**Bench-mounted teaching arm with force feedback**

**Who and why**
- Robot integrators and training labs teach handling tasks by leading a grip through them. The operator must feel what the working robot touches.
- A specialist maker sells it through dealers, who demonstrate, adjust and repair it in small workshops.

**What it is**
- A hand-guided arm with six pose axes and a squeeze lever at the grip. All seven are measured and can push back.

**Use**
- Wrist reaches 650 mm in front of the base's middle with the grip hanging; the arm swings 90° to each side.
- Wrist: 55° of tilt and 120° of roll each way, 150° of twist in all.
- Force at mid-grip, with the hand 550 mm out: 10 N held, 30 N for a moment, in any direction.
- Speed: 180°/s at the arm's joints, 360°/s at the wrist.
- No play that the hand can feel.
- Carries a 0.3 kg attachment under the grip.
- The lever survives a 100 N squeeze.

**Fit**
- Base within 420 × 300 mm, held by M6 screws from under the bench.
- At most 18 kg, so that one person can carry it to a customer.
- The grip takes 22.2 mm handlebar fittings.
- No cable outside the arm between base and elbow, where sleeves catch.
- External supply: 48 V, 400 W.

**Safety and surroundings**
- A two-channel stop (ISO 13850) removes all force; the pose is not lost.
- In a stop or power cut nothing falls, attachment included.
- Dry indoor rooms, 10 to 35 °C.

**Business**
- 100 a year.
- Factory cost below €14,000.
- Dealers reach the electronics and adjust the drives with hand tools.

# The design

**What 30 N at the hand asks of each joint**

The hand force sets the drives. Sideways, 30 N at 550 mm asks 16.5 N m of the upright axis. The 395 mm upper arm turns 30 N into 11.9 N m, provided that the elbow's drive stands on the turret and not on the upper arm. The forearm is 380 mm long, its axis runs 15 mm above the elbow's centre, and the middle of the grip hangs 149 mm below the wrist, which puts the hand 403 mm from the elbow: 12.1 N m. Held forces ask a third of this.

A parallel device with all its legs on the base would feel light, but it can't swing 90° to each side at 650 mm. I choose a serial arm: turret, shoulder, elbow, then roll, pitch and twist at the wrist.

The hand must feel no play and little friction. Direct drive does that, but a 50 mm coreless motor gives 0.39 N m from 1.04 kg with its brake, so 5.5 N m would take about fourteen of them. Strain-wave gears are compact, but their friction hides light forces unless each joint gets a torque sensor, and gears and sensors for three large joints would strain the €14,000. A cord wound round a small capstan and led onto a large drum has neither teeth nor play, and needs only turned parts. No joint makes a full turn, so the cord can end on its drum.

The capstan's pitch circle is 10.4 mm. A 190 mm drum on the turret gives 18.3:1, and 0.39 × 18.3 × 0.95 is 6.8 N m, which I rate at 6.7 N m held. Two 154.8 mm wheels at the shoulder give 14.9:1 and 5.5 N m. For a moment the three give 22, 17.5 and 14 N m. The turret's cord then pulls 22 / 0.095 = 232 N over its tension and breaks at 900 N. It is braided Vectran, 0.8 mm thick, because a steel rope tires when it bends round a capstan only twelve times its own thickness.

**Motors low, ropes up the arm**

An elbow motor at the elbow would add 1.04 kg × 9.81 × 0.395 m = 4.0 N m of weight at the shoulder, and its inertia in the hand. So both arm motors sit on the turret's cheeks. The second wheel turns a pulley on the shoulder axis, and steel ropes inside the upper tube turn an equal pulley at the elbow. At 14 N m on an 18.5 mm radius they pull 757 N over the slack side. Each run has four 1.5 mm ropes, which break at 5.2 kN together. The elbow pulley sits between two 6902 bearings, so they share the pull evenly.

The upper tube is carbon, 50 mm outside and 46 inside. A 30 N load at most 0.9 m away bends it with 27 N m / 3,480 mm³ = 8 MPa, and the ropes press it with about 4 MPa more. Such tubes bear hundreds, so strength isn't the issue. The tube weighs 142 g, where the same size in aluminium weighs about 250.

The arm's own weight asks about 9.2 N m at the shoulder and 4.6 at the elbow, and the shoulder motor holds only 5.5. Counterweights at 150 mm would add 6.3 and 3.1 kg and take a 14 kg arm past 18 kg. I use two tension springs of 8 and 4.1 N/mm on 22 mm cranks. Each crank pin slides 2 mm either way to trim the balance. I estimate that they leave 0.8 N m to each motor at worst.

The turret runs on two 7008 angular contact bearings. Hand, arm and attachment tip it with about 38 N m. Their 40 mm bore leaves room for a shaft with a 22 mm hole, through which the cables rise; the arm's own cables go on up the tube to the elbow. These two lie sheltered under the drum, the smaller bearings are shielded, and the covers have open gaps, since a dry room needs no rubbing seals.

**A wrist that doesn't weigh on the arm**

Ten newtons at 149 mm ask 1.5 N m of roll and pitch. A 26 mm motor gives 0.03 N m. A single cord stage of 50:1 on a 7.2 mm capstan would need a 360 mm drum. So one 9:1 planetary stage comes first and a 6.5:1 cord follows: 0.03 × 9 × 0.9 × 6.5 × 0.95 = 1.5 N m. At 360°/s that motor turns at 3,510 rpm, about half its no-load speed. The small gearhead's play stays an open question here; the other five drives are free of teeth. Roll and pitch each run in two 6802 bearings, and the forearm tube, 25 mm outside and 22 inside, sees at most 19 MPa from 30 N. Twist has a 22 mm motor at 10:1, which gives 0.2 N m. The lever has a flat motor with a cord on a sector at 32:1, and clamps on the 22.2 mm grip tube. Its blade is solid, for the 100 N squeeze.

Beyond the elbow most cables come outside, because they need slack for three wrist axes. Push-pull plugs divide them, and the lever motor's cable slides through a bushed guide under the button box.

**Making a hundred**

Drums, shafts and spacers are turned; cheeks, frames and hubs are milled from 6061, with bearing seats bored. The base is a laser-cut steel plate. The yoke sweeps sideways round the wrist, so it is investment cast in A356 and machined only where other parts fit. The two base shells and the dome are large, and I mould them in ABS with 0.6° of draft; both dome halves come from one mould. The other sixteen cover and lever designs are printed in PA12, since a mould for each would never pay at this volume. That choice serves the cost aim most after the cords.

Motors, encoders, brakes, servo drives, bearings, carbon tubes, cords and plugs are bought.

**Building and opening it**

The bearing unit, drives and main board go on the base plate first, then the lower shell and the turret motor. The cheeks are screwed to the drum from below, so the two go on together. Wheels and springs follow, then the upper tube, elbow and ropes. The dome closes, the upper shell comes down over the arm, and forearm, wrist and grip finish it. For service the upper shell slides up the arm and bares the boards. Barrel adjusters tension the three large cords, and the small motors slide in slots.

**Check**

- Seven axes measured and driven: met, each has a motor, and a magnet and angle sensor at its joint.
- Reach: met, over 730 mm from the turret's axis with the grip hanging. Swing: met, 100° each way.
- Wrist travel: tilt 65° and roll 135° each way, twist 178°, each met alone. With pitch and twist both near an end, the lever's housing can touch the yoke: missed there. The yoke must be longer, and the forearm tube shorter by as much, so that the yoke's socket and plug stand clear of the housing; how far back has to be worked out over 55° of tilt and 150° of twist together.
- 10 N held: missed at the wrist even with the grip hanging and no attachment. The hand takes 1.49 of the wrist's 1.5 N m, which leaves nothing for the weight of the lever's housing beside the grip. With the grip level and 0.3 kg fitted, weight takes about 1.04 N m and leaves 3 N: missed. With the grip tilted fully outward and no attachment the elbow holds 9 N. Roll and pitch need stronger motors and gearheads, for 1.49 + 1.04 = 2.53 N m held. The elbow needs a stronger motor, sized for 10 and 30 N with the grip fully outward and 0.3 kg fitted. So does the shoulder: with the upper arm near level, 10 N, 0.3 kg and the springs' error ask 3.95 + 1.16 + 0.8 = 5.9 N m of its 5.5. The balance springs must be matched to the heavier wrist.
- 30 N for a moment: met at the turret, with 16.5 of 22 N m, and at the shoulder, with 11.9 + 1.16 + 0.8 = 13.9 of 17.5. Not shown at the elbow with the grip hanging: 12.1 + 0.8 = 12.9 of 14 N m rests on my estimate for the springs, and the attachment's 1.1 uses up the rest, so this too waits for the stronger motor. Missed at the elbow with the grip fully outward, where 30 N at 517 mm asks 15.5 N m of its 14. Missed across the grip, where 3 N m / 0.149 m gives 20 N; there the stronger drives must give 4.47 + 1.04 = 5.51 N m.
- Speed: met. 180°/s asks 550 rpm of the turret's motor and, when shoulder and elbow move together, 890 of the elbow's, where 48 V gives about 4,700 unloaded. The wrist's 3,510 rpm is worked out above. Supply power: to be tested.
- Play: to be tested at roll and pitch, which have gearheads. If the hand feels it, they need gearheads without backlash. The other joints need the test too: nothing preloads the small bearings of shoulder, elbow and twist endways, and the lever turns in plain bushes.
- Attachment: carried; with its centre at the end plate the wrist is asked 1.04 of its 1.5 N m. A longer attachment asks more.
- 100 N on the lever: to be tested at its forked root.
- Base: met, 375 × 266 mm over the sockets, with four M6 threads. Mass: estimated at 14 kg, to be weighed.
- Handlebar size: met, 22.2 mm. Hidden cables: met. Under the shoulder, down in the dome's slot, about 20 mm of them would be bare, so one of the slot's two printed liners has a chimney round them. It ends 1.5 mm below the hub and the pulley's guards, whose round undersides keep that gap over the shoulder's whole swing.
- Stop: two relays in series cut the torque and leave the encoders live; to be tested. Brakes hold 0.4 × 14.9 = 6.0 N m at shoulder and elbow, where about 2.5 is asked. The wrist has no brakes, so the grip swings down: missed there. Roll, pitch and twist need spring-applied brakes on their motors, of at least 1.04 / (9 × 6.5) = 0.018 N m for roll and pitch; twist's has to be worked out. The model below doesn't have the longer yoke, the stronger drives with their matched springs or the wrist's brakes yet, and its release waits for all of them.
- Room: shielded bearings suit dry air; warmth under full load is to be tested.
- Cost: not costed; parts and assembly hours must be priced before release. Cord drives and printed covers serve it.
- Service: hand tools suffice, but the upper shell's screws enter from below, so the arm must first come off the bench.

The twist and lever motors' torques are high for their sizes and need checking against data sheets.

design.py (build123d, millimetres) builds the pieces and their assembly, and ends with product, the parts list, where each made piece names the folder of its shop programs. Its other words: bodies: what moves as one, the first standing still; joins: how the copies of a body hold; joints: a tree, each at 0 in the pose drawn; couples: gears, screws, belts and cables; springs: their two ends; cables: drawn only; order: each copy with the way it comes from, and how far; show: about six seconds of the product at work; stands: false if it is held, hung or bolted down; mounted: what a wall, door or bench holds; yearly: how many are made in a year; spec: the ratings, loads, sizes and flows of such a product; turn: leaves its place by turning; drives: what moves each axis; tools: tool points with their payload. Part 1 of 4:

FILE: design.py
"""Hand-guided teaching arm with force feedback: six pose axes and a lever, each with a rope capstan drive."""

import math
from collections import defaultdict, namedtuple
from contextlib import contextmanager
from functools import cache

from build123d import *


# ---------------------------------------------------------------- axes and pose
SHOULDER_X, SHOULDER_Z = 12, 210
UPPER_ARM, FOREARM = 395, 380
FOREARM_SIDE, FOREARM_RISE = 45, 15  # the forearm's axis lies beside and above the elbow's centre
TURN, LEAN, DROOP, PITCH, TWIST = -5, 1, 8.5, 16.5, -22

TURRET = Rot(0, 0, TURN)
SHOULDER = TURRET * Pos(SHOULDER_X, 0, SHOULDER_Z)
UPPER = SHOULDER * Rot(0, LEAN, 0)
ELBOW = UPPER * Pos(0, 0, UPPER_ARM)
FORE = ELBOW * Pos(0, FOREARM_SIDE, 0) * Rot(0, -DROOP, 0) * Pos(0, 0, FOREARM_RISE)
YOKE = FORE * Pos(-FOREARM, 0, 0)
WRIST = YOKE * Rot(0, PITCH, 0)
GRIP = WRIST * Rot(0, 0, TWIST)

# ---------------------------------------------------------------- outer sizes
DRAFT = 0.6  # degrees, on the four large mouldings
SLOPE = math.tan(math.radians(DRAFT))
BASE_X, BASE_R, BASE_H, BASE_SEAM, BASE_WALL, BASE_EDGE = -12, 133, 122, 73, 3, 8
BASE_COVE = BASE_WALL / 2  # inside corners of the two base shells
TAIL_X, TAIL_Y, TAIL_R = 228, 56, 6
TOWER_X, TOWER_Y, TOWER_H, TOWER_GAP_R = 214, 46, 217, 117.5
RECESS_X, RECESS_H, RECESS_Y = (-47, 49), 44, 109
BUTTON_ANGLE, BUTTON_Z = 160, (48, 19)

DOME_R, DOME_TOP_R, DOME_CROWN, DOME_WALL = 116, 113, 76, 3
DOME_Z = (120.3, 307)  # rim and top
SLOT_Y, SLOT_Z, SLOT_ROOT, SLOT_EDGE = 34, 163, 10, 6

TUBE_D, TUBE_ID, FORE_D, FORE_ID, GRIP_D, GRIP_ID = 50, 46, 25, 22, 22.2, 19.2
WALL, SEAM = 2, 0.2  # small covers, and the gap to each side of their seams
ELBOW_R, ELBOW_W, ELBOW_EDGE, ELBOW_NECK_D, ELBOW_NECK_Z = 44, 47, 9, 48, -50
ROOT_X, ROOT_Y, ROOT_Z = -36, 20, (-47, 18)
BOX_X, BOX_Y, BOX_Z, BOX_EDGE = (-136, -72), 30, (-47, 53), 4
BOX_CUP_X, BOX_CUP_Z, BOX_CUP_R = -56.5, (-30.8, -29.5), 16  # over the roll motor's encoder, with a way for its cable beside it
GUIDE_AT, GUIDE_D, GUIDE_H = (-113, -13), 22, 12
YOKE_ROLL, YOKE_SOCKET_D, YOKE_SOCKET_X = -48, 30, (84, 134)
YOKE_PATH = [(119, 4, 25), (118, 20, 24), (112, 36, 22), (100, 48, 20), (83, 54, 18), (65, 55, 18), (48, 55, 18)]  # x, out from the axis, diameter
WRIST_R, WRIST_W, WRIST_EDGE, WRIST_NECK_D, WRIST_NECK_Z = 44, 42, 12, 23, -49
PITCH_Y = (23, 48.5, 62, 104)
GRIP_Z = (-50, -73, -225, -233)  # collar, tube, end plate
PIVOT_Y, PIVOT_Z, LEVER_MOTOR_Y, LEVER_MOTOR_Z = -38, -108, -48, -52
POD_X, POD_SEAM, POD_R, POD_AT, POD_TIP_R = (19, 40), 23.9, 36, (-50, -58), 12
STALK_AT, STALK_TOP, STALK_NOZZLE = (26, -55), 8, (7.8, 6)
POD_PANEL, POD_PANEL_X, POD_RING = [(-40, -66), (-58, -68), (-64, -80), (-50, -88), (-38, -86)], 45, (23.7, 43)  # the corners of the raised panel, and the radius and height of the seam round the cone
BASE_PIPS = [(118, side * 65, BASE_H) for side in (-1, 1)]

# ---------------------------------------------------------------- helpers
X, Y, Z = Vector(1, 0, 0), Vector(0, 1, 0), Vector(0, 0, 1)
ORIGIN = [(0, 0, 0)]
CUT, FROM_MIN = Mode.SUBTRACT, (Align.CENTER, Align.CENTER, Align.MIN)
PITCHES = {2: 0.4, 2.5: 0.45, 3: 0.5, 4: 0.7, 5: 0.8, 6: 1, 8: 1.25, 12: 1}  # ISO coarse; M12 x 1 for the sockets
CLEAR = {2: 2.4, 2.5: 2.9, 3: 3.4, 4: 4.5, 5: 5.5, 6: 6.6}
PRESS, SLIP = -0.02, 0.02  # on the diameter of a reamed or bored hole
SINK_D = {3: 6.72, 4: 8.96, 5: 11.2, 6: 13.44}  # ISO 10642 heads


def polar(r, angle, *more):
    return (r * math.cos(math.radians(angle)), r * math.sin(math.radians(angle)), *more)


def facing(spot, way, x_dir=None):
    """A place at spot whose z points along way."""
    return Location(Plane(origin=spot, z_dir=way, x_dir=x_dir))


def round_about(*discs):
    """The outline that a band takes round discs (x, y, r), given anticlockwise."""
    pairs = list(zip(discs, discs[1:] + discs[:1]))
    normals = [math.atan2(b[1] - a[1], b[0] - a[0]) - math.acos((a[2] - b[2]) / math.dist(a[:2], b[:2])) for a, b in pairs]
    on = lambda disc, t: (disc[0] + disc[2] * math.cos(t), disc[1] + disc[2] * math.sin(t))
    with BuildSketch() as outline:
        with BuildLine():
            for (a, b), t, after in zip(pairs, normals, normals[1:] + normals[:1]):
                Line(on(a, t), on(b, t))
                ThreePointArc(on(b, t), on(b, t + (after - t) % math.tau / 2), on(b, after))
        make_face()
    return outline.sketch


def rounded(corners, r=0):
    with BuildSketch() as outline:
        Polygon(*corners, align=None)
        if r:
            fillet(outline.vertices(), r)
    return outline.sketch


def disc(r):
    with BuildSketch() as outline:
        Circle(r)
    return outline.sketch


def oblong(u0, u1, v0, v1, r=0):
    return rounded([(u0, v0), (u1, v0), (u1, v1), (u0, v1)], r)


def arc_slot(r, start, end, width):
    with BuildSketch() as slot:
        with BuildLine() as path:
            CenterArc((0, 0), r, start, end - start)
        SlotArc(path.edge(), width)
    return slot.sketch


def slab(outline, way, a, b, mode=Mode.ADD):
    """Extrudes an outline along X (it is drawn in y, z), Y (x, z) or Z (x, y), from a to b."""
    plane = Plane.YZ if way == X else Plane.XZ if way == Y else Plane.XY
    extrude(Pos(way * a) * plane.location * outline, amount=abs(b - a), dir=way if b > a else -way, mode=mode)


def drafted(outline, a, b, mode=Mode.ADD):
    """Extrudes an outline along z; it narrows from a to b by the mould's draft."""
    face = (Pos(0, 0, a) * outline).face()
    extrude(face if face.normal_at().Z * (b - a) > 0 else -face, amount=abs(b - a), taper=DRAFT, mode=mode)


def drafted_post(spots, way, d, height, mode=Mode.ADD):
    with Locations(*[facing(s, way) for s in spots]):
        Cone(d / 2, d / 2 - height * SLOPE, height, align=FROM_MIN, mode=mode)


def post(spots, way, d, height, mode=Mode.ADD):
    with Locations(*[facing(s, way) for s in spots]):
        Cylinder(d / 2, height, align=FROM_MIN, mode=mode)


def hole(spots, way, d, depth, lead=0):
    """Holes whose mouths lie at spots, on a face that looks along way; lead is the mouth's chamfer."""
    post(spots, -way, d, depth, CUT)
    if lead:
        with Locations(*[facing(s, -way) for s in spots]):
            Cone(d / 2 + lead, d / 2, lead, align=FROM_MIN, mode=CUT)


def tapped(spots, way, m, depth):
    """Blind threads, with the tap drill three pitches deeper."""
    hole(spots, way, m, depth)
    hole(spots, way, m - PITCHES[m], depth + 3 * PITCHES[m])


def countersunk(spots, way, m, depth):
    hole(spots, way, CLEAR[m], depth, (SINK_D[m] - CLEAR[m]) / 2)


def slotted(spots, way, slide, d, depth):
    """Slots in which what passes through can move by slide to either side."""
    with BuildSketch() as slot:
        SlotCenterToCenter(2 * slide.length, d)
    for spot in spots:
        extrude(facing(spot, way, slide) * slot.sketch, amount=depth, dir=-way, mode=CUT)


def moved(spots, by):
    return [Vector(s) + by for s in spots]


# A turned piece along z: it begins at start; outside and inside are (diameter, up to z); grooves are (diameter, from, to).
Round = namedtuple("Round", "start outside inside grooves edge", defaults=((), (), 0.3))


def contour(shape, inner=False):
    """The outer or inner profile as (radius, z), with each outside corner chamfered."""
    steps, out = (shape.inside, -1) if inner else (shape.outside, 1)
    if not steps:
        return [(0, shape.start), (0, shape.outside[-1][1])]
    radii, marks, points = [d / 2 for d, _ in steps], [shape.start, *(z for _, z in steps)], []
    for k, r in enumerate(radii):
        ends = []
        for z, other, way in ((marks[k], k - 1, 1), (marks[k + 1], k + 1, -1)):
            drop = (r - radii[other]) * out if 0 <= other < len(radii) else math.inf
            edge = shape.edge if r and drop > 1.5 * shape.edge else 0
            ends += [(r - out * edge, z), (r, z + way * edge)][::way] if edge else [(r, z)]
        points += ends
    return points


def turned(shape):
    revolve(Plane.XZ * rounded(contour(shape) + contour(shape, True)[::-1]), Axis.Z)
    for d, a, b in shape.grooves:
        revolve(Plane.XZ * oblong(d / 2, max(d for d, _ in shape.outside) / 2 + 1, a, b), Axis.Z, mode=CUT)


def plain(shape):
    with BuildPart() as piece:
        turned(shape)
    return piece.part


def keep_side(way, at):
    """Cuts the piece at a plane square to way, and keeps what lies along way."""
    post([way * at], -way, 800, 400, CUT)


# ---------------------------------------------------------------- the outer bodies, from which the covers are cut; inset gives the room inside
def base_outline(inset=0):
    r = max(TAIL_R - inset, 1)
    x, y = TAIL_X - inset - r, TAIL_Y - inset * 0.66 - r * 0.66
    return round_about((BASE_X, 0, BASE_R - inset), (x, -y, r), (x, y, r))


@cache
def base_top_body(inset=0, cove=0):
    with BuildPart() as tower:
        drafted(oblong(0, TOWER_X - inset, inset - TOWER_Y, TOWER_Y - inset, 7.5 - inset), BASE_H - 10, TOWER_H - inset)
        fillet(tower.edges().group_by(Axis.Z)[-1], 5 - inset)
    with BuildPart() as deck:
        drafted(base_outline(inset), BASE_SEAM, BASE_H - inset)
        fillet(deck.edges().group_by(Axis.Z)[-1], BASE_EDGE - inset)
    with BuildPart() as body:
        add([deck.part, tower.part])
        fillet([e for e in body.edges() if abs(e.center().Z - BASE_H + inset) < 0.01 and abs(e.center().Y) < TOWER_Y + 0.1 and -1 < e.center().X < TOWER_X + 0.1], 4)
        drafted_post([(0, 0, TOWER_H)], -Z, 2 * (TOWER_GAP_R + inset + (TOWER_H - BASE_H) * SLOPE), TOWER_H - BASE_H + (3 * BASE_WALL if cove else inset or BASE_WALL + 1), CUT)
        if cove:  # behind the tower's front wall; the room under the deck stays whole
            fillet(body.edges(Select.NEW), cove)
            add(deck.part)
    return body.part


@cache
def dome_blank(inset=0):
    rim, top = DOME_Z
    with BuildPart() as body:
        with BuildSketch(Plane.XZ) as profile:
            Polygon((0, rim - inset), (DOME_R - inset, rim - inset), (DOME_TOP_R - inset, top - inset), (0, top - inset), align=None)
            fillet(profile.vertices().group_by(Axis.Y)[-1].sort_by(Axis.X)[-1], DOME_CROWN - inset)
        revolve(axis=Axis.Z)
    return body.part


@cache
def dome_body(inset=0):
    with BuildPart() as body:
        add(dome_blank(inset).rotate(Axis.Z, 180))
        slab(oblong(-SLOT_Y - inset, SLOT_Y + inset, SLOT_Z - inset, 400, SLOT_ROOT + inset), X, -150, 150, CUT)
        if not inset:
            slot = [f for f in body.faces() if f.bounding_box().min.Z > SLOT_Z - 0.01 and f.bounding_box().size.Y < 2 * SLOT_Y + 0.1 and abs(f.center().Y) < SLOT_Y + 0.01 and f.bounding_box().size.X > 200]
            rims = [e for f in slot for e in f.edges()]
            fillet([e for e in rims if sum(e.is_same(other) for other in rims) == 1], SLOT_EDGE)
    return body.part


def drum_body(r, width, edge, neck_d, neck_z, inset):
    """A drum about y with round edges and a neck below."""
    with BuildPart() as body:
        post([(0, inset - width / 2, 0)], Y, 2 * (r - inset), width - 2 * inset)
        fillet(body.edges().filter_by(GeomType.CIRCLE), edge - inset)
        post([(0, 0, neck_z - inset)], Z, neck_d - 2 * inset, -neck_z - r / 2)
    return body.part


@cache
def elbow_body(inset=0):
    return drum_body(ELBOW_R, ELBOW_W, ELBOW_EDGE, ELBOW_NECK_D, ELBOW_NECK_Z, inset)


@cache
def wrist_body(inset=0):
    return drum_body(WRIST_R, WRIST_W, WRIST_EDGE, WRIST_NECK_D, WRIST_NECK_Z, inset)


@cache
def root_body(inset=0):
    (low, high), r = ROOT_Z, 5 - inset
    with BuildPart() as body:
        slab(round_about((ROOT_X + 5, high - 5, r), (ROOT_X + 5, low + 5, r), (0, (low + high) / 2, (high - low) / 2 - inset)), Y, -ROOT_Y - inset, ROOT_Y - inset)
        fillet(body.edges().group_by(Axis.Y)[-1], 4 - inset)
    return body.part


@cache
def box_body(inset=0):
    with BuildPart() as body:
        slab(oblong(BOX_X[0] + inset, BOX_X[1] - inset, BOX_Z[0] + inset, BOX_Z[1] - inset), Y, inset - BOX_Y, BOX_Y - inset)
        fillet(body.edges(), BOX_EDGE - inset)
        slab(round_about((0, BOX_CUP_Z[0], BOX_CUP_R - inset), (BOX_CUP_R - WALL, BOX_CUP_Z[0], 5.5 - inset), (0, BOX_CUP_Z[1], BOX_CUP_R - inset)), X, BOX_X[1] - 2 * BOX_EDGE, BOX_CUP_X - inset)
        fillet(body.edges().group_by(Axis.X)[-1], BOX_EDGE + 1 - inset)
    return body.part


@cache
def yoke_body():
    """The socket on the forearm's axis (x) and the arm that sweeps out along y."""
    ways = [Y, *(Vector(b[0] - a[0], b[1] - a[1]) for a, b in zip(YOKE_PATH, YOKE_PATH[2:-1])), -X, -X]
    with BuildPart() as socket:
        post([(YOKE_SOCKET_X[0], 0, 0)], X, YOKE_SOCKET_D, YOKE_SOCKET_X[1] - YOKE_SOCKET_X[0])
        fillet(socket.edges().filter_by(GeomType.CIRCLE).sort_by(Axis.X)[:1], 4)
    with BuildPart() as body:
        for (x, y, d), way in zip(YOKE_PATH, ways):
            with BuildSketch(Plane((x, y, 0), x_dir=Z + Z.cross(way.normalized()), z_dir=way)):
                Circle(d / 2)
        arm = loft()
        add(socket.part)
        fillet(new_edges(socket.part, arm, combined=body.part), 3)
    return body.part


@cache
def pitch_body(inset=0):
    """Three steps along y: over the drum, over the bearings, and over the motor with a way for its cable beside it."""
    i, (inner, first, second, third) = inset, PITCH_Y
    steps = [(round_about((0, 0, 28 - i), (-18.5, -36.5, 7 - i), (44.5, -47.5, 7 - i), (31, 0, 20 - i)), first, 4),
             (round_about((0, 0, 21 - i), (12, -14.5, 8 - i), (31, 0, 17 - i), (12, 14.5, 8 - i)), second, 5),
             (round_about((30.8, 0, 16 - i), (13, 0, 6 - i)), third, 5)]
    tops = []
    for outline, top, edge in steps:
        with BuildPart() as step:
            slab(outline, Y, inner - i, top - i)
            fillet(step.edges().group_by(Axis.Y)[-1], edge - i)
        tops.append(step.part)
    with BuildPart() as body:
        add(tops)
    return body.part


@cache
def pod_body(inset=0):
    """The lever's drive housing: a flat drop with a cone over the motor, a raised panel with a blister over the sensor, and a stalk for the leads."""
    i, (left, right), (sx, sy) = inset, POD_X, STALK_AT
    with BuildPart() as drop:
        slab(round_about((*POD_AT, POD_R - i), (PIVOT_Y, PIVOT_Z, POD_TIP_R - i)), X, left + i, right - i)
        fillet(drop.edges().group_by(Axis.X)[-1], 6 - i)
        fillet(drop.edges().group_by(Axis.X)[0], 3 - i)
    with BuildPart() as cone:
        with BuildSketch(Plane.XZ) as profile:
            Polygon((0, right - 6), (27 - 1.5 * i, right - 6), (27 - 1.5 * i, right - 0.5 * i), (16 - i, 50 - i), (10 - i, 51 - i), (9.5 - i, 57 - i), (0, 57 - i), align=None)
            fillet(profile.vertices().filter_by_position(Axis.Y, right + 5, 60).filter_by_position(Axis.X, 1, 30), 1.5)
        revolve(axis=Axis.Z)
    with BuildPart() as stalk:
        for z, x, wide, long in ((-36, 29, 17, 34), (-18, 28, 16, 22), (-6, sx + 1, 19, 19), (STALK_TOP - i, sx, 14, 14)):
            with BuildSketch(Plane.XY.offset(z)):
                with Locations((x, sy)):
                    RectangleRounded(wide - 2 * i, long - 2 * i, 5 - i)
        loft()
    with BuildPart() as panel:
        slab(round_about(*((y, z, 4 - i) for y, z in POD_PANEL)), X, right - 8, POD_PANEL_X - i)
        fillet(panel.edges().group_by(Axis.X)[-1], 1)
    with BuildPart() as body:
        add([drop.part, stalk.part, panel.part])
        with Locations(facing((0, LEVER_MOTOR_Y, LEVER_MOTOR_Z - 2), X)):
            add(cone.part)
        with Locations(Location((right + 2, -45, -83), (0, 90, 0))):
            Sphere(13 - i)
    return body.part


LEVER_ROWS = [(-112, -38, 19, 17), (-123, -41, 15, 12), (-140, -45, 15, 9.5), (-160, -48, 17, 8.5), (-186, -52, 17, 7.5), (-202, -55, 15, 7), (-213, -56.5, 10, 7)]  # z, y, width, thickness
LEVER_BALL, LEVER_BALL_D = (0, -57, -216), 15


@cache
def blade_body():
    with BuildPart() as blade:
        for z, y, wide, thick in LEVER_ROWS:
            with BuildSketch(Plane.XY.offset(z)):
                with Locations((0, y)):
                    RectangleRounded(wide, thick, 3)
        loft()
        with Locations(LEVER_BALL):
            Sphere(LEVER_BALL_D / 2)
    return blade.part


# ---------------------------------------------------------------- standard and bought units
BEARINGS = {"7008": (40, 68, 15), "6904": (20, 37, 9), "6804": (20, 32, 7), "6902": (15, 28, 7), "6802": (15, 24, 5), "6801": (12, 21, 5), "6800": (10, 19, 5)}
CAP_HEADS = {2: (3.8, 1.5), 2.5: (4.5, 2), 3: (5.5, 2.5), 4: (7, 3), 5: (8.5, 4)}  # ISO 4762: head, key
BUTTON_HEADS = {2.5: (4.7, 1.4, 1.5), 3: (5.7, 1.65, 2), 4: (7.6, 2.2, 2.5), 5: (9.5, 2.75, 3), 6: (10.5, 3.3, 4)}  # ISO 7380: head, height, key
FLANGED_HEADS = {3: (5.2, 6.9, 0.7)}  # ISO 7380-2: dome, flange, its thickness
PILOT = {2.2: 1.7, 2.9: 2.3}  # holes for thread-forming screws in nylon
Motor = namedtuple("Motor", "d can encoder boss shaft screw circle holes")  # encoder, boss and shaft are (diameter, length)
LARGE_MOTOR = Motor(50, 88, (36, 12), (26, 2), (8, 24), 4, 38, (45, 135, 225, 315))  # 48 V, 0.39 N m
BRAKE = (32, 16)  # behind each large motor's encoder; springs apply it and 24 V lifts it, 0.4 N m
SMALL_MOTOR = Motor(26, 49, (24, 6), (12, 4), (5, 19), 2.5, 20, (0, 60, 240))  # 24 V, 0.03 N m, and 0.24 N m behind its gearhead; three of its six holes are used
SLIM_MOTOR = Motor(22, 28, (20, 6), (10, 1.5), (3, 6), 2, 16, (0, 120, 240))  # 24 V, 0.021 N m
FLAT_MOTOR = Motor(26, 12, (16, 4), (10, 1.5), (3, 8), 2.5, 18, (0, 90, 270))  # 24 V, 0.012 N m
SENSOR_HOLES, SENSOR_SIZE, SENSOR_T, SENSOR_LIFT = [(17, -5), (17, 5)], (-3, 20, 8), 1, 3  # the angle chip lies at the board's origin
LARGE_RING, SMALL_RING, SENSOR_GAP = (40, 30, 6), (25, 18, 6), 3.5  # ring magnets, and from their rim to the chip
SOCKET_HOLE, MINI_HOLE, BASE_BUTTON_HOLE, BOX_BUTTON_HOLE = 12.2, 7.2, 19.25, 10.2
SOCKET_LENGTH, FLANGE_T = 9, 1.5
KEY_D, KEY_LENGTH, KEY_NOTCH = 2, 6, 3.5  # the dowels in the carbon tubes' notches
PIN_LEAD, CORD_LEAD = 0.3, 0.5  # chamfers where a cross pin or a cord enters its hole
ADJUSTER = Round(-4, [(4, 0), (6, 12), (4, 15), (6, 18)], [(1.5, 18)])  # a barrel adjuster, whose hollow screw draws a cord's end in by up to 8


def seat_d(number):
    outside = BEARINGS[number][1]
    return outside + (PRESS if outside > 40 else PRESS / 2)


def motor_holes(motor, x=0, y=0, z=0):
    return [(x + u, y + v, z) for u, v in (polar(motor.circle / 2, a) for a in motor.holes)]


def motor_slots(motor, at, slide, depth):
    """The motor slides along the x of at, away from its drum, which tensions the cord."""
    way, along = at.z_axis.direction, at.x_axis.direction * slide
    slotted([at.position], way, along, motor.boss[0] + 0.1, depth)
    slotted([(at * Pos(spot)).position for spot in motor_holes(motor)], way, along, CLEAR[motor.screw], depth)


def sensor_holes(at):
    return [(at * Pos(x, y, 0)).position for x, y in SENSOR_HOLES]


def key_socket(z, across, depth):
    with BuildSketch() as hexagon:
        RegularPolygon(across / 2, 6, major_radius=False)
    slab(hexagon.sketch, Z, z, z - depth, CUT)


@cache
def make_screw(kind, d, length):
    with BuildPart() as screw:
        tip = [(0, -length), (0.15 * d, -length), (d / 2, 0.8 * d - length)] if kind == "Tapping" else [(0, -length), (0.38 * d, -length), (d / 2, 0.12 * d - length)]
        if kind == "Cap":
            head, key = CAP_HEADS[d]
            top, rest = d, [(d / 2, 0), (head / 2, 0), (head / 2, 0.9 * d), (0.46 * head, d)]
        elif kind == "Button":
            head, top, key = BUTTON_HEADS[d]
            rest = [(d / 2, 0), (head / 2, 0), (head / 2, 0.15 * top), (0.45 * head, 0.4 * top), (0.33 * head, 0.75 * top), (0.2 * head, top)]
        elif kind == "Flanged":
            (head, flange, rim), (_, top, key) = FLANGED_HEADS[d], BUTTON_HEADS[d]
            rest = [(d / 2, 0), (flange / 2, 0), (flange / 2, rim), (head / 2, rim), (0.4 * head, 0.75 * top), (0.25 * head, top)]
        elif kind == "Countersunk":
            top, key, rest = 0, BUTTON_HEADS[d][2], [(d / 2, (d - SINK_D[d]) / 2), (SINK_D[d] / 2, 0)]
        elif kind == "Set":
            top, key, rest = 0, d / 2, [(d / 2, 0)]
        else:
            top, key, rest = 0.83 * d, 0.7 * d, [(d / 2, 0), (0.95 * d, 0), (0.95 * d, 0.48 * d), (0.63 * d, 0.83 * d)]
        revolve(Plane.XZ * rounded([*tip, *rest, (0, top)]), Axis.Z)
        key_socket(top, key, 0.45 * d)
    return screw.part


@cache
def make_dowel(d, length):
    return plain(Round(0, [(d, length)], edge=d / 10))


@cache
def make_coiled_pin(d, length):
    """It springs tight in a drilled hole of size d; its coils are drawn as one wall"""
    return plain(Round(0, [(d - PRESS, length)], [(d / 2, length)], edge=d / 10))


@cache
def make_sleeve(outer, bore, length):
    return plain(Round(0, [(outer, length)], [(bore, length)], edge=0.15))


@cache
def make_carbon_tube(outer, bore, length):
    """The notches in its two ends lie in line, on +x. Each takes a dowel, which sets the angle of what is bonded there."""
    with BuildPart() as tube:
        add(make_sleeve(outer, bore, length))
        with Locations((outer / 2, 0, 0), (outer / 2, 0, length)):
            Box(outer / 2, KEY_D + SLIP, 2 * KEY_NOTCH, mode=CUT)
    return tube.part


@cache
def make_nut(across, d, height):
    with BuildPart() as nut:
        with BuildSketch():
            RegularPolygon(across / 2, 6, major_radius=False)
            Circle(d / 2, mode=CUT)
        extrude(amount=height)
    return nut.part


@cache
def make_insert():
    return plain(Round(-8, [(5, 0)], [(4, 0)], edge=0))


@cache
def make_locknut():  # KM8
    with BuildPart() as nut:
        turned(Round(0, [(58, 7), (50, 9)], [(40, 9)], edge=0.5))
        with PolarLocations(29, 4):
            Box(5, 6, 20, mode=CUT)
    return nut.part


@cache
def make_inner_ring(number):
    d, outer, width = BEARINGS[number]
    return plain(Round(0, [(d + 0.32 * (outer - d), width)], [(d, width)], edge=0.2))


@cache
def make_outer_ring(number):
    d, outer, width = BEARINGS[number]
    land = 0.32 * (outer - d)
    return plain(Round(0, [(outer, width)], [(outer - land, 0.3), (d + land + 0.1, width - 0.3), (outer - land, width)], edge=0.2))


@cache
def make_circlip(groove, width):
    """A snap ring without lugs, which is pushed on over a taper sleeve."""
    with BuildPart() as ring:
        with BuildSketch():
            Circle(groove / 2 + width)
            Circle(groove / 2, mode=CUT)
            Rectangle(2, groove * 2, align=(Align.CENTER, Align.MAX), mode=CUT)
        extrude(amount=1)
    return ring.part


@cache
def make_cord_adjuster():
    return plain(ADJUSTER)


@cache
def make_brake():
    rear = -LARGE_MOTOR.can - LARGE_MOTOR.encoder[1]
    return plain(Round(rear - BRAKE[1], [(BRAKE[0], rear)], edge=0.4))


@cache
def make_motor(motor):
    """The can with its encoder; the mounting face is z = 0."""
    with BuildPart() as case:
        turned(Round(-motor.can - motor.encoder[1], [(motor.encoder[0], -motor.can), (motor.d, 0), motor.boss], edge=0.4))
        hole([(0, 0, motor.boss[1])], Z, motor.shaft[0] + 0.1, motor.boss[1] + motor.can - 2)
        hole(motor_holes(motor), Z, motor.screw, 2.2 * motor.screw)
    return case.part


@cache
def make_motor_shaft(motor):
    with BuildPart() as shaft:
        d, length = motor.shaft
        turned(Round(2.1 - motor.can, [(d, length)], edge=0.2))
        if motor != FLAT_MOTOR:
            slab(oblong(d / 2 - min(d / 6, 1), d, -d, d), Z, motor.boss[1] + 0.5, motor.boss[1] + 7.5, CUT)
    return shaft.part


def pulley_loop(large, small, apart):
    return round_about((0, 0, large), (apart, 0, small))


@cache
def make_rope(drum_d, capstan_d, apart, d, turns, abreast=1):
    """A rope round a drum at the origin and a capstan on +x, with further turns on the capstan; it is drawn square in section and as a closed loop without its ends"""
    with BuildPart() as rope:
        slab(pulley_loop(drum_d / 2 + d, capstan_d / 2 + d, apart), Z, -abreast * d / 2, abreast * d / 2)
        slab(pulley_loop(drum_d / 2, capstan_d / 2, apart), Z, -abreast * d, abreast * d, CUT)
        if turns:
            post([(apart, 0, -turns * d / 2)], Z, capstan_d + 1.9 * d, turns * d)
            post([(apart, 0, -turns * d)], Z, capstan_d, 2 * turns * d, CUT)
    return rope.part


@cache
def make_socket(thread, flange, length):
    """A push-pull panel socket; the panel's face is z = 0."""
    return plain(Round(-length, [(thread, 0), (flange, FLANGE_T)], [(0, 1 - length), (thread - 2.2, -1), (thread - 3, FLANGE_T)], edge=0.2))


@cache
def make_elbow_plug(length):
    """A knurled push-pull plug that stands on its socket's flange, with the cable's outlet along +x."""
    with BuildPart() as plug:
        turned(Round(-5, [(8.9, -3.5), (9.7, -2.55), (8.9, 0), (13, 5), (15, length - 7), (14, length)], grooves=[(14, z, z + 0.8) for z in range(8, length - 8, 4)], edge=0.4))
        with Locations((0, 0, length / 2 - 1)):
            with PolarLocations(7.6, 12, 15):
                Box(1, 0.8, length - 11, mode=CUT)
        post([(0, 0, length - 7)], X, 9, 13)
        post([(13, 0, length - 7)], X, 11, 7)
        if length == PLUG_LENGTHS["Short plug"]:
            post([(0, 0, length - 7)], -X, 6, 13)  # the cable clamp's screw
    return plug.part


@cache
def make_mini_plug():
    with BuildPart() as plug:
        turned(Round(-5, [(3.9, -3.5), (4.7, -2.55), (3.9, 0), (8.5, 2), (11, 9)], edge=0.4))
        post([(0, 0, 5.2)], X, 6, 11)
        post([(11, 0, 5.2)], X, 7.2, 9)
    return plug.part


@cache
def make_bend_relief(d, tip, length):
    with BuildPart() as sleeve:
        Cone(d / 2, tip / 2, length, align=FROM_MIN)
        hole([(0, 0, length)], Z, tip - 2, length)
    return sleeve.part


@cache
def make_boot(d, seat, height):
    """A rubber cable boot that is pushed into a hole of size seat in a wall at z = 0."""
    return plain(Round(-WALL - 1, [(seat + 1, -WALL), (seat, 0), (d, height / 3), (d - 1, height)], [(seat - 2, height)]))


@cache
def make_angle_boot(d, seat, length):
    """The same with its outlet along +x."""
    with BuildPart() as boot:
        turned(Round(-WALL - 1.2, [(seat + 1, -WALL - 0.2), (seat, 0), (d + 1, d)], [(seat - 2, d / 2)], edge=0.4))
        post([(0, 0, d / 2 + 0.5)], X, d, length)
        post([(0, 0, d / 2 + 0.5)], X, d - 2, length, CUT)
    return boot.part


@cache
def make_button_body(barrel, bezel, height, depth):
    return plain(Round(-depth, [(barrel - 2, -depth / 2), (barrel, 0), (bezel, height)], [(0, height - 1.5), (bezel * 0.72, height)], edge=0.5))


@cache
def make_button_cap(bezel, height, proud):
    return plain(Round(height - 1.5, [(bezel * 0.72, height)] + [(bezel - 1.5, height + proud)] * bool(proud), edge=0.5))


@cache
def make_switch_body(wide, high, proud):
    """An oblong snap-in switch; its cut-out is 2 smaller each way."""
    with BuildPart() as body:
        slab(oblong(-wide / 2, wide / 2, -high / 2, high / 2, 1), Z, 0, proud)
        slab(oblong(1 - wide / 2, wide / 2 - 1, 1 - high / 2, high / 2 - 1), Z, -13, 0)
        slab(oblong(-2, 2, 0.6 - high / 2, high / 2 - 0.6), Z, -WALL - 2, -WALL)
    return body.part


@cache
def make_switch_cap(wide, high, proud):
    with BuildPart() as cap:
        slab(oblong(0.8 - wide / 2, wide / 2 - 0.8, 0.8 - high / 2, high / 2 - 0.8, 1), Z, proud, proud + 2.5)
        fillet(cap.edges().group_by(Axis.Z)[-1], 0.7)
    return cap.part


@cache
def make_tool_socket():
    with BuildPart() as socket:
        turned(Round(-6, [(6, 0), (8, 4.5), (6, 7), (4, 8.5)]))
        add(make_nut(9.5, 5, 2.5))
    return socket.part


DRIVE_SIZE, DRIVE_HOLES = (60, 40, 24), [(-26, -16, 0), (26, 16, 0)]


@cache
def make_servo_drive():
    long, wide, high = DRIVE_SIZE
    with BuildPart() as drive:
        slab(oblong(-long / 2, long / 2, -wide / 2, wide / 2, 3), Z, 0, 3)
        slab(oblong(8 - long / 2, long / 2 - 8, -wide / 2, wide / 2, 1.5), Z, 3, high - 6)
        for y in (-12, 12):
            slab(oblong(-18, 18, y - 4, y + 4), Z, high - 6, high)
        hole(moved(DRIVE_HOLES, Z * 3), Z, CLEAR[3], 3)
    return drive.part


def bare_board(outline, thickness, holes, d):
    with BuildPart() as board:
        slab(outline, Z, 0, thickness)
        hole([(x, y, thickness) for x, y in holes], Z, d, thickness)
    return board.part


@cache
def make_sensor_board():
    return bare_board(oblong(*SENSOR_SIZE[:2], -SENSOR_SIZE[2], SENSOR_SIZE[2]), SENSOR_T, SENSOR_HOLES, 2.2)


# ---------------------------------------------------------------- base
PLATE_T, BOARD_T = 6, 1.6
BENCH_HOLES = [(x, y, PLATE_T) for x in (-95, 135) for y in (-68, 68)]  # M6, screwed from under the bench
SHELL_POSTS = [(x, y * side, 0) for x, y in ((-88, 88), (95, 89), (180, 58)) for side in (-1, 1)]
STANDOFF, TAB_T, LAP, BUTTON_WALL = 100, 3, (1.4, 3), 3.6  # the shells overlap by half their walls
REAR_SOCKETS = [(y, 36) for y in (-26, 0, 26)]  # supply, stop circuit and host
MAIN_AT, MAIN_SIZE, MAIN_LIFT = (101, 0), (76, 104), 8
MAIN_HOLES = [(x, y) for x in (-34, 34) for y in (-48, 48)]
DRIVES_AT = [Location((35, -84, PLATE_T)), Location((35, 84, PLATE_T)), Location((-88, -16, PLATE_T), (0, 0, 90))]

LARGE_ROPE, CAPSTAN_D, CAPSTAN_REACH, LARGE_SLIDE = 0.8, 9.6, 16, 1.5  # the cord's pitch circle on the capstan is 10.4
DRUM_Z, DRUM_FLOOR, J1_MOTOR_X = (72, 84), 189.2, 166  # 18.3 to 1
J1_BEARING_Z, J1_TOP, J1_SENSOR_LIFT = (30, 53), 68, 12
HOUSING = Round(PLATE_T, [(112, 14), (86, J1_TOP)], [(62, J1_BEARING_Z[0]), (seat_d("7008"), J1_TOP)], edge=0.5)
HOUSING_SCREWS = [polar(49.5, a, 14) for a in (45, 90, 135, 225, 270, 315)]
HOUSING_DOWELS = [polar(49.5, a, PLATE_T) for a in (67.5, 247.5)]
DOWEL_SLIDE = Vector(HOUSING_DOWELS[1][:2]).normalized() * 0.5  # the second dowel stands in a slot that points at the first
HOUSING_KEEPERS = [polar(37.6, a, J1_TOP) for a in (45, 135, 225, 315)]
HOUSING_GATE = (26, 25)  # width and top of the way for the harness and the sensor
J1_SENSOR = Rot(0, 0, 180) * Pos(LARGE_RING[0] / 2 + SENSOR_GAP, 0, PLATE_T)
TURRET_SHAFT = Round(17, [(29.9, 21), (40, J1_TOP), (46, 70), (62, 76)], [(22, 76)], [(37.6, 30, 33)], 0.5)  # its k5 seat is drawn at the nominal size
INNER_SPACER, OUTER_SPACER = Round(0, [(48, 8)], [(40.2, 8)]), Round(0, [(67.8, 8)], [(62, 8)])
DRUM = Round(DRUM_Z[0], [(192, DRUM_Z[1])], [(62.06, 76), (24, DRUM_Z[1])], [(DRUM_FLOOR, 73, 83)], 0.3)
DRUM_SCREWS, DRUM_DOWEL = [polar(26, a, 82) for a in range(0, 360, 60)], polar(26, 30, 76)
DRUM_WINDOW_D, COUNTERBORE_D = 32, 9.5
DRUM_WINDOWS = [(-70, 0), (54, 0), (0, -71), (44, -62), (-44, 62)]  # the cord ends in the first
DRUM_ADJUSTER, DRUM_CORD_ANGLE, DRUM_CORD_Z = (DRUM_WINDOWS[0][0] - DRUM_WINDOW_D / 2 + 0.3, 0, 77), 175, 79.5
PEG_R, PEG_D, BUMPER_D = 80, 6, 16
STOP_ANGLE = 100 + math.degrees(2 * math.asin((PEG_D + BUMPER_D + 0.1) / 4 / PEG_R))
STOP_POSTS = [polar(PEG_R, side * STOP_ANGLE, PLATE_T) for side in (-1, 1)]
STOP_POST = Round(0, [(24, 50), (10, 64)], edge=0.5)
PILLAR = Round(0, [(12, 82)], edge=0.5)
PILLARS = [(J1_MOTOR_X + x, y, PLATE_T) for x in (-20, 20) for y in (-32, 32)]
MOTOR_PLATE_T = 8
CAPSTAN = Round(2.5, [(18, 11), (12, 25)], [(8 + SLIP, 25)], [(CAPSTAN_D, 11, 24)])  # the shaft runs right through; four turns of cord walk 8.1 along the groove
CAPSTAN_SCREW = (9, 0, 6.5)


def main_posts():
    return [(MAIN_AT[0] + x, MAIN_AT[1] + y, PLATE_T) for x, y in MAIN_HOLES]


def drive_screws():
    return [(at * Pos(*p)).position for at in DRIVES_AT for p in DRIVE_HOLES]


def recesses(grow):
    return [oblong(RECESS_X[0] - grow, RECESS_X[1] + grow, *sorted((side * (RECESS_Y - grow), side * 170)), 3 + grow) for side in (-1, 1)]


def recess_corners(piece):
    """The upright edges in which the recesses' walls meet the outline."""
    upright = [e for e in piece.edges() if e.bounding_box().size.Z > PLATE_T / 2 and abs(e.center().Y) > RECESS_Y + BASE_WALL + 1]
    return [e for e in upright if min(abs(e.center().X - x) for x in RECESS_X) < 2 * BASE_WALL]


def on_wall(angle, r, y, z):
    """A place on the lower shell's drafted wall, whose z points outward."""
    return Rot(0, 0, angle) * facing((r - (BASE_SEAM - SEAM - z) * SLOPE, y, z), X - Z * SLOPE)


def base_button(z):
    return Pos(BASE_X, 0, 0) * on_wall(BUTTON_ANGLE, BASE_R, 0, z)


def rear_socket(spot):
    return on_wall(0, TAIL_X, *spot)


@cache
def make_base_plate():
    with BuildPart() as plate:
        slab(base_outline(BASE_WALL + 0.7), Z, 0, PLATE_T)
        for notch in recesses(BASE_WALL + 0.5):
            slab(notch, Z, 0, PLATE_T, CUT)
        fillet(recess_corners(plate), BASE_COVE)
        hole(BENCH_HOLES, Z, 6, PLATE_T)
        hole([(x, y, PLATE_T) for x, y, _ in HOUSING_SCREWS], Z, 5, PLATE_T)
        hole(HOUSING_DOWELS, Z, 4 + PRESS, PLATE_T)
        hole(main_posts() + drive_screws(), Z, 3, PLATE_T)
        hole(sensor_holes(J1_SENSOR), Z, 2, PLATE_T)
        countersunk(SHELL_POSTS, -Z, 4, PLATE_T)
        countersunk(moved(PILLARS, -Z * PLATE_T), -Z, 5, PLATE_T)
        countersunk(moved(STOP_POSTS, -Z * PLATE_T), -Z, 6, PLATE_T)
    return plate.part


@cache
def recess_bodies(grow=0):
    with BuildPart() as bodies:
        for recess in recesses(grow):
            drafted(recess, 0, RECESS_H + grow)
        fillet(bodies.edges().group_by(Axis.Z)[-1], BASE_COVE + grow)
    return bodies.part


@cache
def lower_room():
    """The room in the lower shell above the plate."""
    with BuildPart() as room:
        drafted(base_outline(BASE_WALL - LAP[1] * SLOPE), BASE_SEAM - SEAM + LAP[1], PLATE_T)
        add(recess_bodies(BASE_WALL), mode=CUT)
        fillet([e for e in room.edges(Select.NEW) if e.center().Z > PLATE_T + 1], BASE_COVE)
        with Locations(base_button(BUTTON_Z[0]) * Pos(0, 0, -BUTTON_WALL)):  # a flat for the buttons' nuts
            Cylinder(60, 5, align=FROM_MIN, mode=CUT)
        for x, y, _ in SHELL_POSTS:  # tabs that the standoffs clamp to the plate
            slab(round_about((x, y, 7), (x, y * 1.4, 9)), Z, PLATE_T, PLATE_T + TAB_T, CUT)
    return room.part


@cache
def lower_moulding():
    top = BASE_SEAM - SEAM
    with BuildPart() as skirt:
        drafted(base_outline(BASE_WALL + 0.2), 0, PLATE_T)
        for wall in recesses(BASE_WALL - 0.5):
            drafted(wall, PLATE_T, 0, CUT)
        fillet(recess_corners(skirt), BASE_COVE)
    with BuildPart() as shell:
        drafted(base_outline(), top, 0.5)
        drafted(base_outline(LAP[0] + SEAM), top, top + LAP[1])
        add([recess_bodies(), lower_room(), skirt.part], mode=CUT)
        hole(moved(SHELL_POSTS, Z * (PLATE_T + TAB_T)), Z, CLEAR[4], TAB_T)
    return shell.part


@cache
def make_lower_shell():
    with BuildPart() as shell:
        add(lower_moulding())
        for at in map(rear_socket, REAR_SOCKETS):
            hole([at.position], at.z_axis.direction, SOCKET_HOLE, BASE_WALL + 1)
        for at in map(base_button, BUTTON_Z):
            hole([at.position + at.z_axis.direction], at.z_axis.direction, BASE_BUTTON_HOLE, BUTTON_WALL + 2)
    return shell.part


@cache
def make_upper_shell():
    feet = moved(SHELL_POSTS, Z * (PLATE_T + TAB_T + STANDOFF))
    with BuildPart() as shell:
        add(base_top_body())
        add(base_top_body(BASE_WALL, BASE_COVE), mode=CUT)
        drafted(base_outline(LAP[0]), BASE_SEAM, BASE_SEAM + LAP[1], CUT)
        drafted_post(moved(feet, Z * 11), -Z, 9.5, 11)
        drafted_post(BASE_PIPS, Z, 4, 0.5)
        hole(feet, -Z, 5, 10)  # for heat-set inserts
    return shell.part


def make_standoff():
    """It stands on its tapped end."""
    with BuildPart() as standoff:
        with BuildSketch():
            RegularPolygon(3.5, 6, major_radius=False)
        extrude(amount=STANDOFF)
        post([(0, 0, STANDOFF)], Z, 4, 8)
        hole(ORIGIN, -Z, 4, 10)
    return standoff.part


@cache
def make_main_board():
    w, h = MAIN_SIZE
    return bare_board(oblong(-w / 2, w / 2, -h / 2, h / 2), BOARD_T, MAIN_HOLES, 3.2)


@cache
def make_turret_housing():
    with BuildPart() as housing:
        turned(HOUSING)
        slab(oblong(-60, 60, -HOUSING_GATE[0] / 2, HOUSING_GATE[0] / 2), Z, 0, HOUSING_GATE[1], CUT)
        hole(HOUSING_SCREWS, Z, CLEAR[5], 8)
        hole(HOUSING_DOWELS[:1], -Z, 4 + SLIP, 8)
        slotted(HOUSING_DOWELS[1:], -Z, DOWEL_SLIDE, 4 + SLIP, 8)
        tapped(HOUSING_KEEPERS, Z, 5, 10)
    return housing.part


@cache
def make_inner_spacer():
    return plain(INNER_SPACER)


@cache
def make_outer_spacer():
    return plain(OUTER_SPACER)


@cache
def make_turret_shaft():
    with BuildPart() as shaft:
        turned(TURRET_SHAFT)
        hole([(x, y, 76) for x, y, _ in DRUM_SCREWS], Z, 5, 6)
        hole([DRUM_DOWEL], Z, 4 + PRESS, 6)
    return shaft.part


@cache
def make_stop_post():
    with BuildPart() as stop:
        turned(STOP_POST)
        tapped(ORIGIN, -Z, 6, 12)
    return stop.part


@cache
def make_pillar():
    with BuildPart() as pillar:
        turned(PILLAR)
        tapped(ORIGIN, -Z, 5, 12)
        tapped([(0, 0, PILLAR.outside[0][1])], Z, 5, 12)
    return pillar.part


@cache
def make_motor_plate():
    """The slots let the motor slide back, which tensions the turret's cord."""
    with BuildPart() as plate:
        slab(oblong(-30, 30, -40, 40, 6), Z, 0, MOTOR_PLATE_T)
        for x, y, _ in PILLARS:
            slab(round_about((x - J1_MOTOR_X - 2, y, 2.75), (x - J1_MOTOR_X + 2, y, 2.75)), Z, 0, MOTOR_PLATE_T, CUT)
        hole([(0, 0, MOTOR_PLATE_T)], Z, LARGE_MOTOR.boss[0] + 0.1, MOTOR_PLATE_T, 0.4)
        hole(motor_holes(LARGE_MOTOR, z=MOTOR_PLATE_T), Z, CLEAR[4], MOTOR_PLATE_T)
    return plate.part


@cache
def make_capstan():
    with BuildPart() as capstan:
        turned(CAPSTAN)
        hole([CAPSTAN_SCREW], X, 3, 7)
    return capstan.part


# ---------------------------------------------------------------- turret and shoulder; the cheeks are drawn about the shoulder's centre
CHEEK_Y, CHEEK_FOOT = (40, 48), DRUM_Z[1] - SHOULDER_Z
J2_MOTOR = (-36, -96)
J2_APART = math.hypot(*J2_MOTOR)
SIDE_MOTOR = facing((J2_MOTOR[0], -CHEEK_Y[0], J2_MOTOR[1]), -Y, (J2_MOTOR[0], 0, J2_MOTOR[1]))
FOOT_SCREWS, FOOT_DOWELS, LINER_SCREWS = (-57, -36, 1), (-47, -12), [(-30, -55), (16, -55)]
SHOULDER_STOP_R, SHOULDER_BUMPER, SHOULDER_STOP = 60, 14, Round(0, [(14, 2), (10, 14)])
J2_SENSOR = facing((0, -CHEEK_Y[1], -LARGE_RING[0] / 2 - SENSOR_GAP), -Y, -Z)
WHEEL_FLOOR, WHEEL_RIM, WHEEL_WEB = 154, 144, 58  # 14.9 to 1
WHEEL = Round(50, [(156, 62)], [(WHEEL_RIM, WHEEL_WEB), (10, 62)], [(WHEEL_FLOOR, 51, 61)], 0.3)
WHEEL_CORD_Z = (54, 56)  # where the cord's ends pass the rim: through the adjuster, and through a plain hole
WHEEL_SCREWS, WHEEL_DOWELS = ([polar(10, a, 62) for a in angles] for angles in ((45, 135, 225, 315), (0, 180)))
WHEEL_WINDOWS, CRANK_R, CRANK_TRIM = (128, 180, 232), 22, 2  # sliding the crank pin in its slot trims the balance by 9 % each way
ANCHOR_X, ANCHOR_Z, ANCHOR_Y, SPRING_Y = {"shoulder": -70, "elbow": 5}, -114, (50, 62), 83
ANCHOR_SCREWS, ANCHOR_H = (-9, 9), 24
CRANK_REST, ELBOW_CRANK_REST = (math.degrees(math.atan2(-x, -ANCHOR_Z)) for x in ANCHOR_X.values())  # forward of straight down: here a spring is shortest
SHOULDER_RANGE, ELBOW_RANGE = (-80 - LEAN, 20 - LEAN), (-50 + DROOP, 60 + DROOP)
SPRING_PIN = Round(0, [(16, 17.4), (8 - SLIP, 24.6)], edge=0.4)
SPRING_ROLLER = Round(-3.5, [(15, 3.5)], [(8, 3.5)], [(12, -2.4, 2.4)])  # a spring's eye lies in the groove, so that the roller turns on the pin and the wire does not rub
Spring = namedtuple("Spring", "wire outer coils free")
# The balance springs are wound just open, without initial tension, and give 8 and 4.1 N/mm against 9.2 and 4.6 N m of weight. Their free and fitted lengths are both taken over the eyes, to the middle of the wire.
SHOULDER_SPRING, ELBOW_SPRING = Spring(4, 34, 12, 92), Spring(3.4, 34, 11.5, 79)
SPRING_EYE = 16  # inside the reduced eyes, which pass over a roller's flange
HUB_R, HUB_Y, HUB_TOP, HUB_SLOT, HUB_ROOF = 27, 32, 32, (-15, 6.5), 21

HUB_BEARING_Y, HUB_PIN_Y = (8, 23), -23
GUARD_R, GUARD_HALF, GUARD_SCREW_Z = (23.5, 30.5), 6.2, 26.5
SHAFT_END = [(20 - SLIP, 47), (23.6, 48.5), (29.9, WHEEL_WEB), (9.96, 61.5)]
SHOULDER_SHAFT, DRIVE_SHAFT = Round(15, SHAFT_END), Round(-6, [(15 - SLIP, 6), *SHAFT_END])
HUB_SPACER, SHAFT_SPACER = Round(0, [(36.8, 6)], [(33.4, 6)]), Round(0, [(23.6, 7.95)], [(20.2, 7.95)])
LOOP_ROPE, LOOP_LANES, LANE_W = 1.5, (-3, 3), 3.2  # two ropes in each lane: each run breaks at 5.2 kN and carries 1 kN at most
PULLEY_FLOOR, PULLEY_D, PULLEY_HALF, PULLEY_ANGLE = 35.5, 39, 5.5, 180 - ELBOW_CRANK_REST  # with the forearm square to the upper arm, the pulleys' notches face away from each other
PULLEY = Round(-5.95, [(19, -PULLEY_HALF), (PULLEY_D, PULLEY_HALF), (19, 5.95)], [(15, 5.95)], [(PULLEY_FLOOR, z - LANE_W / 2, z + LANE_W / 2) for z in LOOP_LANES], 0.2)
NOTCH_W, NOTCH_FLOOR, NOTCH_ROOM = 16, 9.5, 0.08  # the rope block has this room on each side
ROPE_BLOCK_R, ROPE_BLOCK_WALL, ROPE_JACKS = (10.3, 14.8, 15.8, 19), 2, (-4, 4)  # from the pulley's axis to the block's foot, pocket, slots and top
TUBE_END = Round(-2, [(7.96, 0), (53, 4), (TUBE_ID - 0.2, 104)], [(0, 7), (42, 104)], edge=0.5)  # bonded over two diameters
END_SCREWS, END_DOWEL, END_HARNESS = [(x, y) for x in (-11, 11) for y in (-10, 10)], (0, 10), (0, -10)
END_ROPES, ROPE_HOLE, HARNESS_HOLE = [(x, y) for x in (-18, 18) for y in LOOP_LANES], 5, 10  # the ropes' ferrules and the harness's plugs pass these
END_KEY = ((TUBE_D + TUBE_ID) / 4, 0, 1)
UPPER_TUBE = UPPER_ARM + ELBOW_NECK_Z - HUB_TOP - 2 * TUBE_END.outside[1][1]
DOME_SCREWS, DOME_LUG, DOME_EAR_X, DOME_EAR_Z = [(x, 0, 111) for x in (-107, 107)], 8, 101, (105, 117)


def cheek_feet(xs):
    """Spots under both cheeks, on the drum's top."""
    return [(SHOULDER_X - side * x, side * sum(CHEEK_Y) / 2, DRUM_Z[1]) for side in (-1, 1) for x in xs]


def anchor_screws():
    return [(SHOULDER_X + at + x, side * sum(ANCHOR_Y) / 2, DRUM_Z[1]) for side, at in zip((-1, 1), ANCHOR_X.values()) for x in ANCHOR_SCREWS]


@cache
def make_turret_drum():
    thick = DRUM_Z[1] - DRUM_Z[0]
    with BuildPart() as drum:
        turned(DRUM)
        hole(DRUM_SCREWS, Z, CLEAR[5], 6)
        hole(moved(DRUM_SCREWS, Z * 2), Z, COUNTERBORE_D, 2)
        hole([DRUM_DOWEL], -Z, 4 + SLIP, 8)
        hole(cheek_feet(FOOT_SCREWS), Z, CLEAR[4], thick)
        hole(moved(cheek_feet(FOOT_SCREWS), -Z * thick), -Z, COUNTERBORE_D, 5.5)
        hole(cheek_feet(FOOT_DOWELS), Z, 4 + PRESS, thick)
        hole(anchor_screws(), Z, 4, thick)
        hole([(PEG_R, 0, DRUM_Z[1])], Z, PEG_D + PRESS, thick)
        hole([(x, y, DRUM_Z[1]) for x, y in DRUM_WINDOWS], Z, DRUM_WINDOW_D, thick)
        hole([(-DRUM_FLOOR / 2, *DRUM_ADJUSTER[1:])], -X, 4, 12)  # a stop is crimped on each end of the cord: one behind the adjuster, one behind the plain hole
        hole([polar(DRUM_FLOOR / 2, DRUM_CORD_ANGLE, DRUM_CORD_Z)], Vector(polar(1, DRUM_CORD_ANGLE)), 2, 14, CORD_LEAD)
    return drum.part


@cache
def make_cheek():
    inner, outer = CHEEK_Y
    with BuildPart() as cheek:
        slab(round_about((0, 0, 28), (-56, -88, 8), (20, -56, 8)), Y, -outer, -inner)
        slab(rounded([(-64, CHEEK_FOOT), (8, CHEEK_FOOT), (8, -56), (-64, -88)]), Y, -outer, -inner)
        fillet([e for e in cheek.edges().filter_by(Axis.Y) if abs(e.center().X - 8) < 0.01 and e.center().Z > -80], 12)
        hole([(0, -inner, 0)], Y, seat_d("6804"), 7, 0.4)
        hole([(0, -inner, 0)], Y, 29, 8)
        motor_slots(LARGE_MOTOR, SIDE_MOTOR * Rot(180, 0, 0), LARGE_SLIDE, 8)
        hole([(x, -inner, z) for x, z in LINER_SCREWS], Y, 3.4, 8)
        countersunk([(0, -inner, -SHOULDER_STOP_R)], Y, 5, 8)
        hole(sensor_holes(J2_SENSOR), -Y, 2, 8)
        tapped([(x, -(inner + outer) / 2, CHEEK_FOOT) for x in FOOT_SCREWS], -Z, 4, 11)
        hole([(x, -(inner + outer) / 2, CHEEK_FOOT) for x in FOOT_DOWELS], -Z, 4 + SLIP, 8)
    return cheek.part


@cache
def make_shoulder_stop():
    with BuildPart() as stop:
        turned(SHOULDER_STOP)
        tapped(ORIGIN, -Z, 5, 9.2)
    return stop.part


@cache
def make_wheel():
    """Drives the shoulder or the elbow; its crank for the balance spring lies on +x."""
    slack = math.degrees(0.45 / SHOULDER_STOP_R)
    with BuildPart() as wheel:
        turned(WHEEL)
        hole(WHEEL_SCREWS, Z, CLEAR[4], 4)
        hole(WHEEL_DOWELS, Z, 4 + SLIP, 4)
        hole([polar(43, a, 62) for a in WHEEL_WINDOWS], Z, DRUM_WINDOW_D, 4)
        slab(arc_slot(SHOULDER_STOP_R, CRANK_REST - 80 + slack, CRANK_REST + 20 - slack, SHOULDER_BUMPER + 1), Z, WHEEL_WEB, 62, CUT)
        slotted([(CRANK_R, 0, 62)], Z, X * CRANK_TRIM, CLEAR[5], 4)
        hole([(0, -WHEEL_FLOOR / 2, WHEEL_CORD_Z[0])], -Y, 4, 6)  # each end of the cord runs round to the farther hole, and a stop is crimped on it inside the rim
        hole([(0, WHEEL_FLOOR / 2, WHEEL_CORD_Z[1])], Y, 2, 6, CORD_LEAD)
    return wheel.part


def shoulder_shaft(shape, pin_z, pin_d, pin_angle):
    with BuildPart() as shaft:
        turned(shape)
        tapped([(x, y, WHEEL_WEB) for x, y, _ in WHEEL_SCREWS], Z, 4, 7.2)
        hole([(x, y, WHEEL_WEB) for x, y, _ in WHEEL_DOWELS], Z, 4 + PRESS, 7.5)
        hole([polar(15, pin_angle, pin_z)], Vector(polar(1, pin_angle)), pin_d, 30)
    return shaft.part


@cache
def make_shoulder_shaft():
    return shoulder_shaft(SHOULDER_SHAFT, -HUB_PIN_Y, 5, CRANK_REST + 90)


@cache
def make_drive_shaft():
    return shoulder_shaft(DRIVE_SHAFT, 0, 4, PULLEY_ANGLE)


@cache
def make_pulley():
    with BuildPart() as pulley:
        turned(PULLEY)
        hole([(PULLEY_D / 2, 0, 0)], X, 4, PULLEY_D)
        slab(oblong(-NOTCH_W / 2, NOTCH_W / 2, -PULLEY_D, -NOTCH_FLOOR), Z, -PULLEY_HALF, PULLEY_HALF, CUT)
    return pulley.part


@cache
def make_rope_block():
    """It sits in a pulley's notch, with z outward. The ropes of both runs lie in its slots with their swaged ferrules behind its walls; their tension holds it down on two jack screws, set with thread locker, and 1.5 of lift at both pulleys takes up 3.4 of rope."""
    (foot, pocket, slots, top), half = ROPE_BLOCK_R, NOTCH_W / 2 - NOTCH_ROOM
    with BuildPart() as block:
        slab(oblong(-half, half, -PULLEY_HALF, PULLEY_HALF), Z, foot, top)
        slab(oblong(ROPE_BLOCK_WALL - NOTCH_W / 2, NOTCH_W / 2 - ROPE_BLOCK_WALL, -PULLEY_HALF, PULLEY_HALF), Z, pocket, top, CUT)
        for y in LOOP_LANES:
            slab(oblong(-half, half, y - LANE_W / 2, y + LANE_W / 2), Z, slots, top, CUT)
        hole([(x, 0, pocket) for x in ROPE_JACKS], Z, 3, pocket - foot)
    return block.part


@cache
def make_spring_pin():
    with BuildPart() as pin:
        turned(SPRING_PIN)
        tapped(ORIGIN, -Z, 5, 9.5)
        tapped([(0, 0, SPRING_PIN.outside[-1][1])], Z, 5, 7.5)
    return pin.part
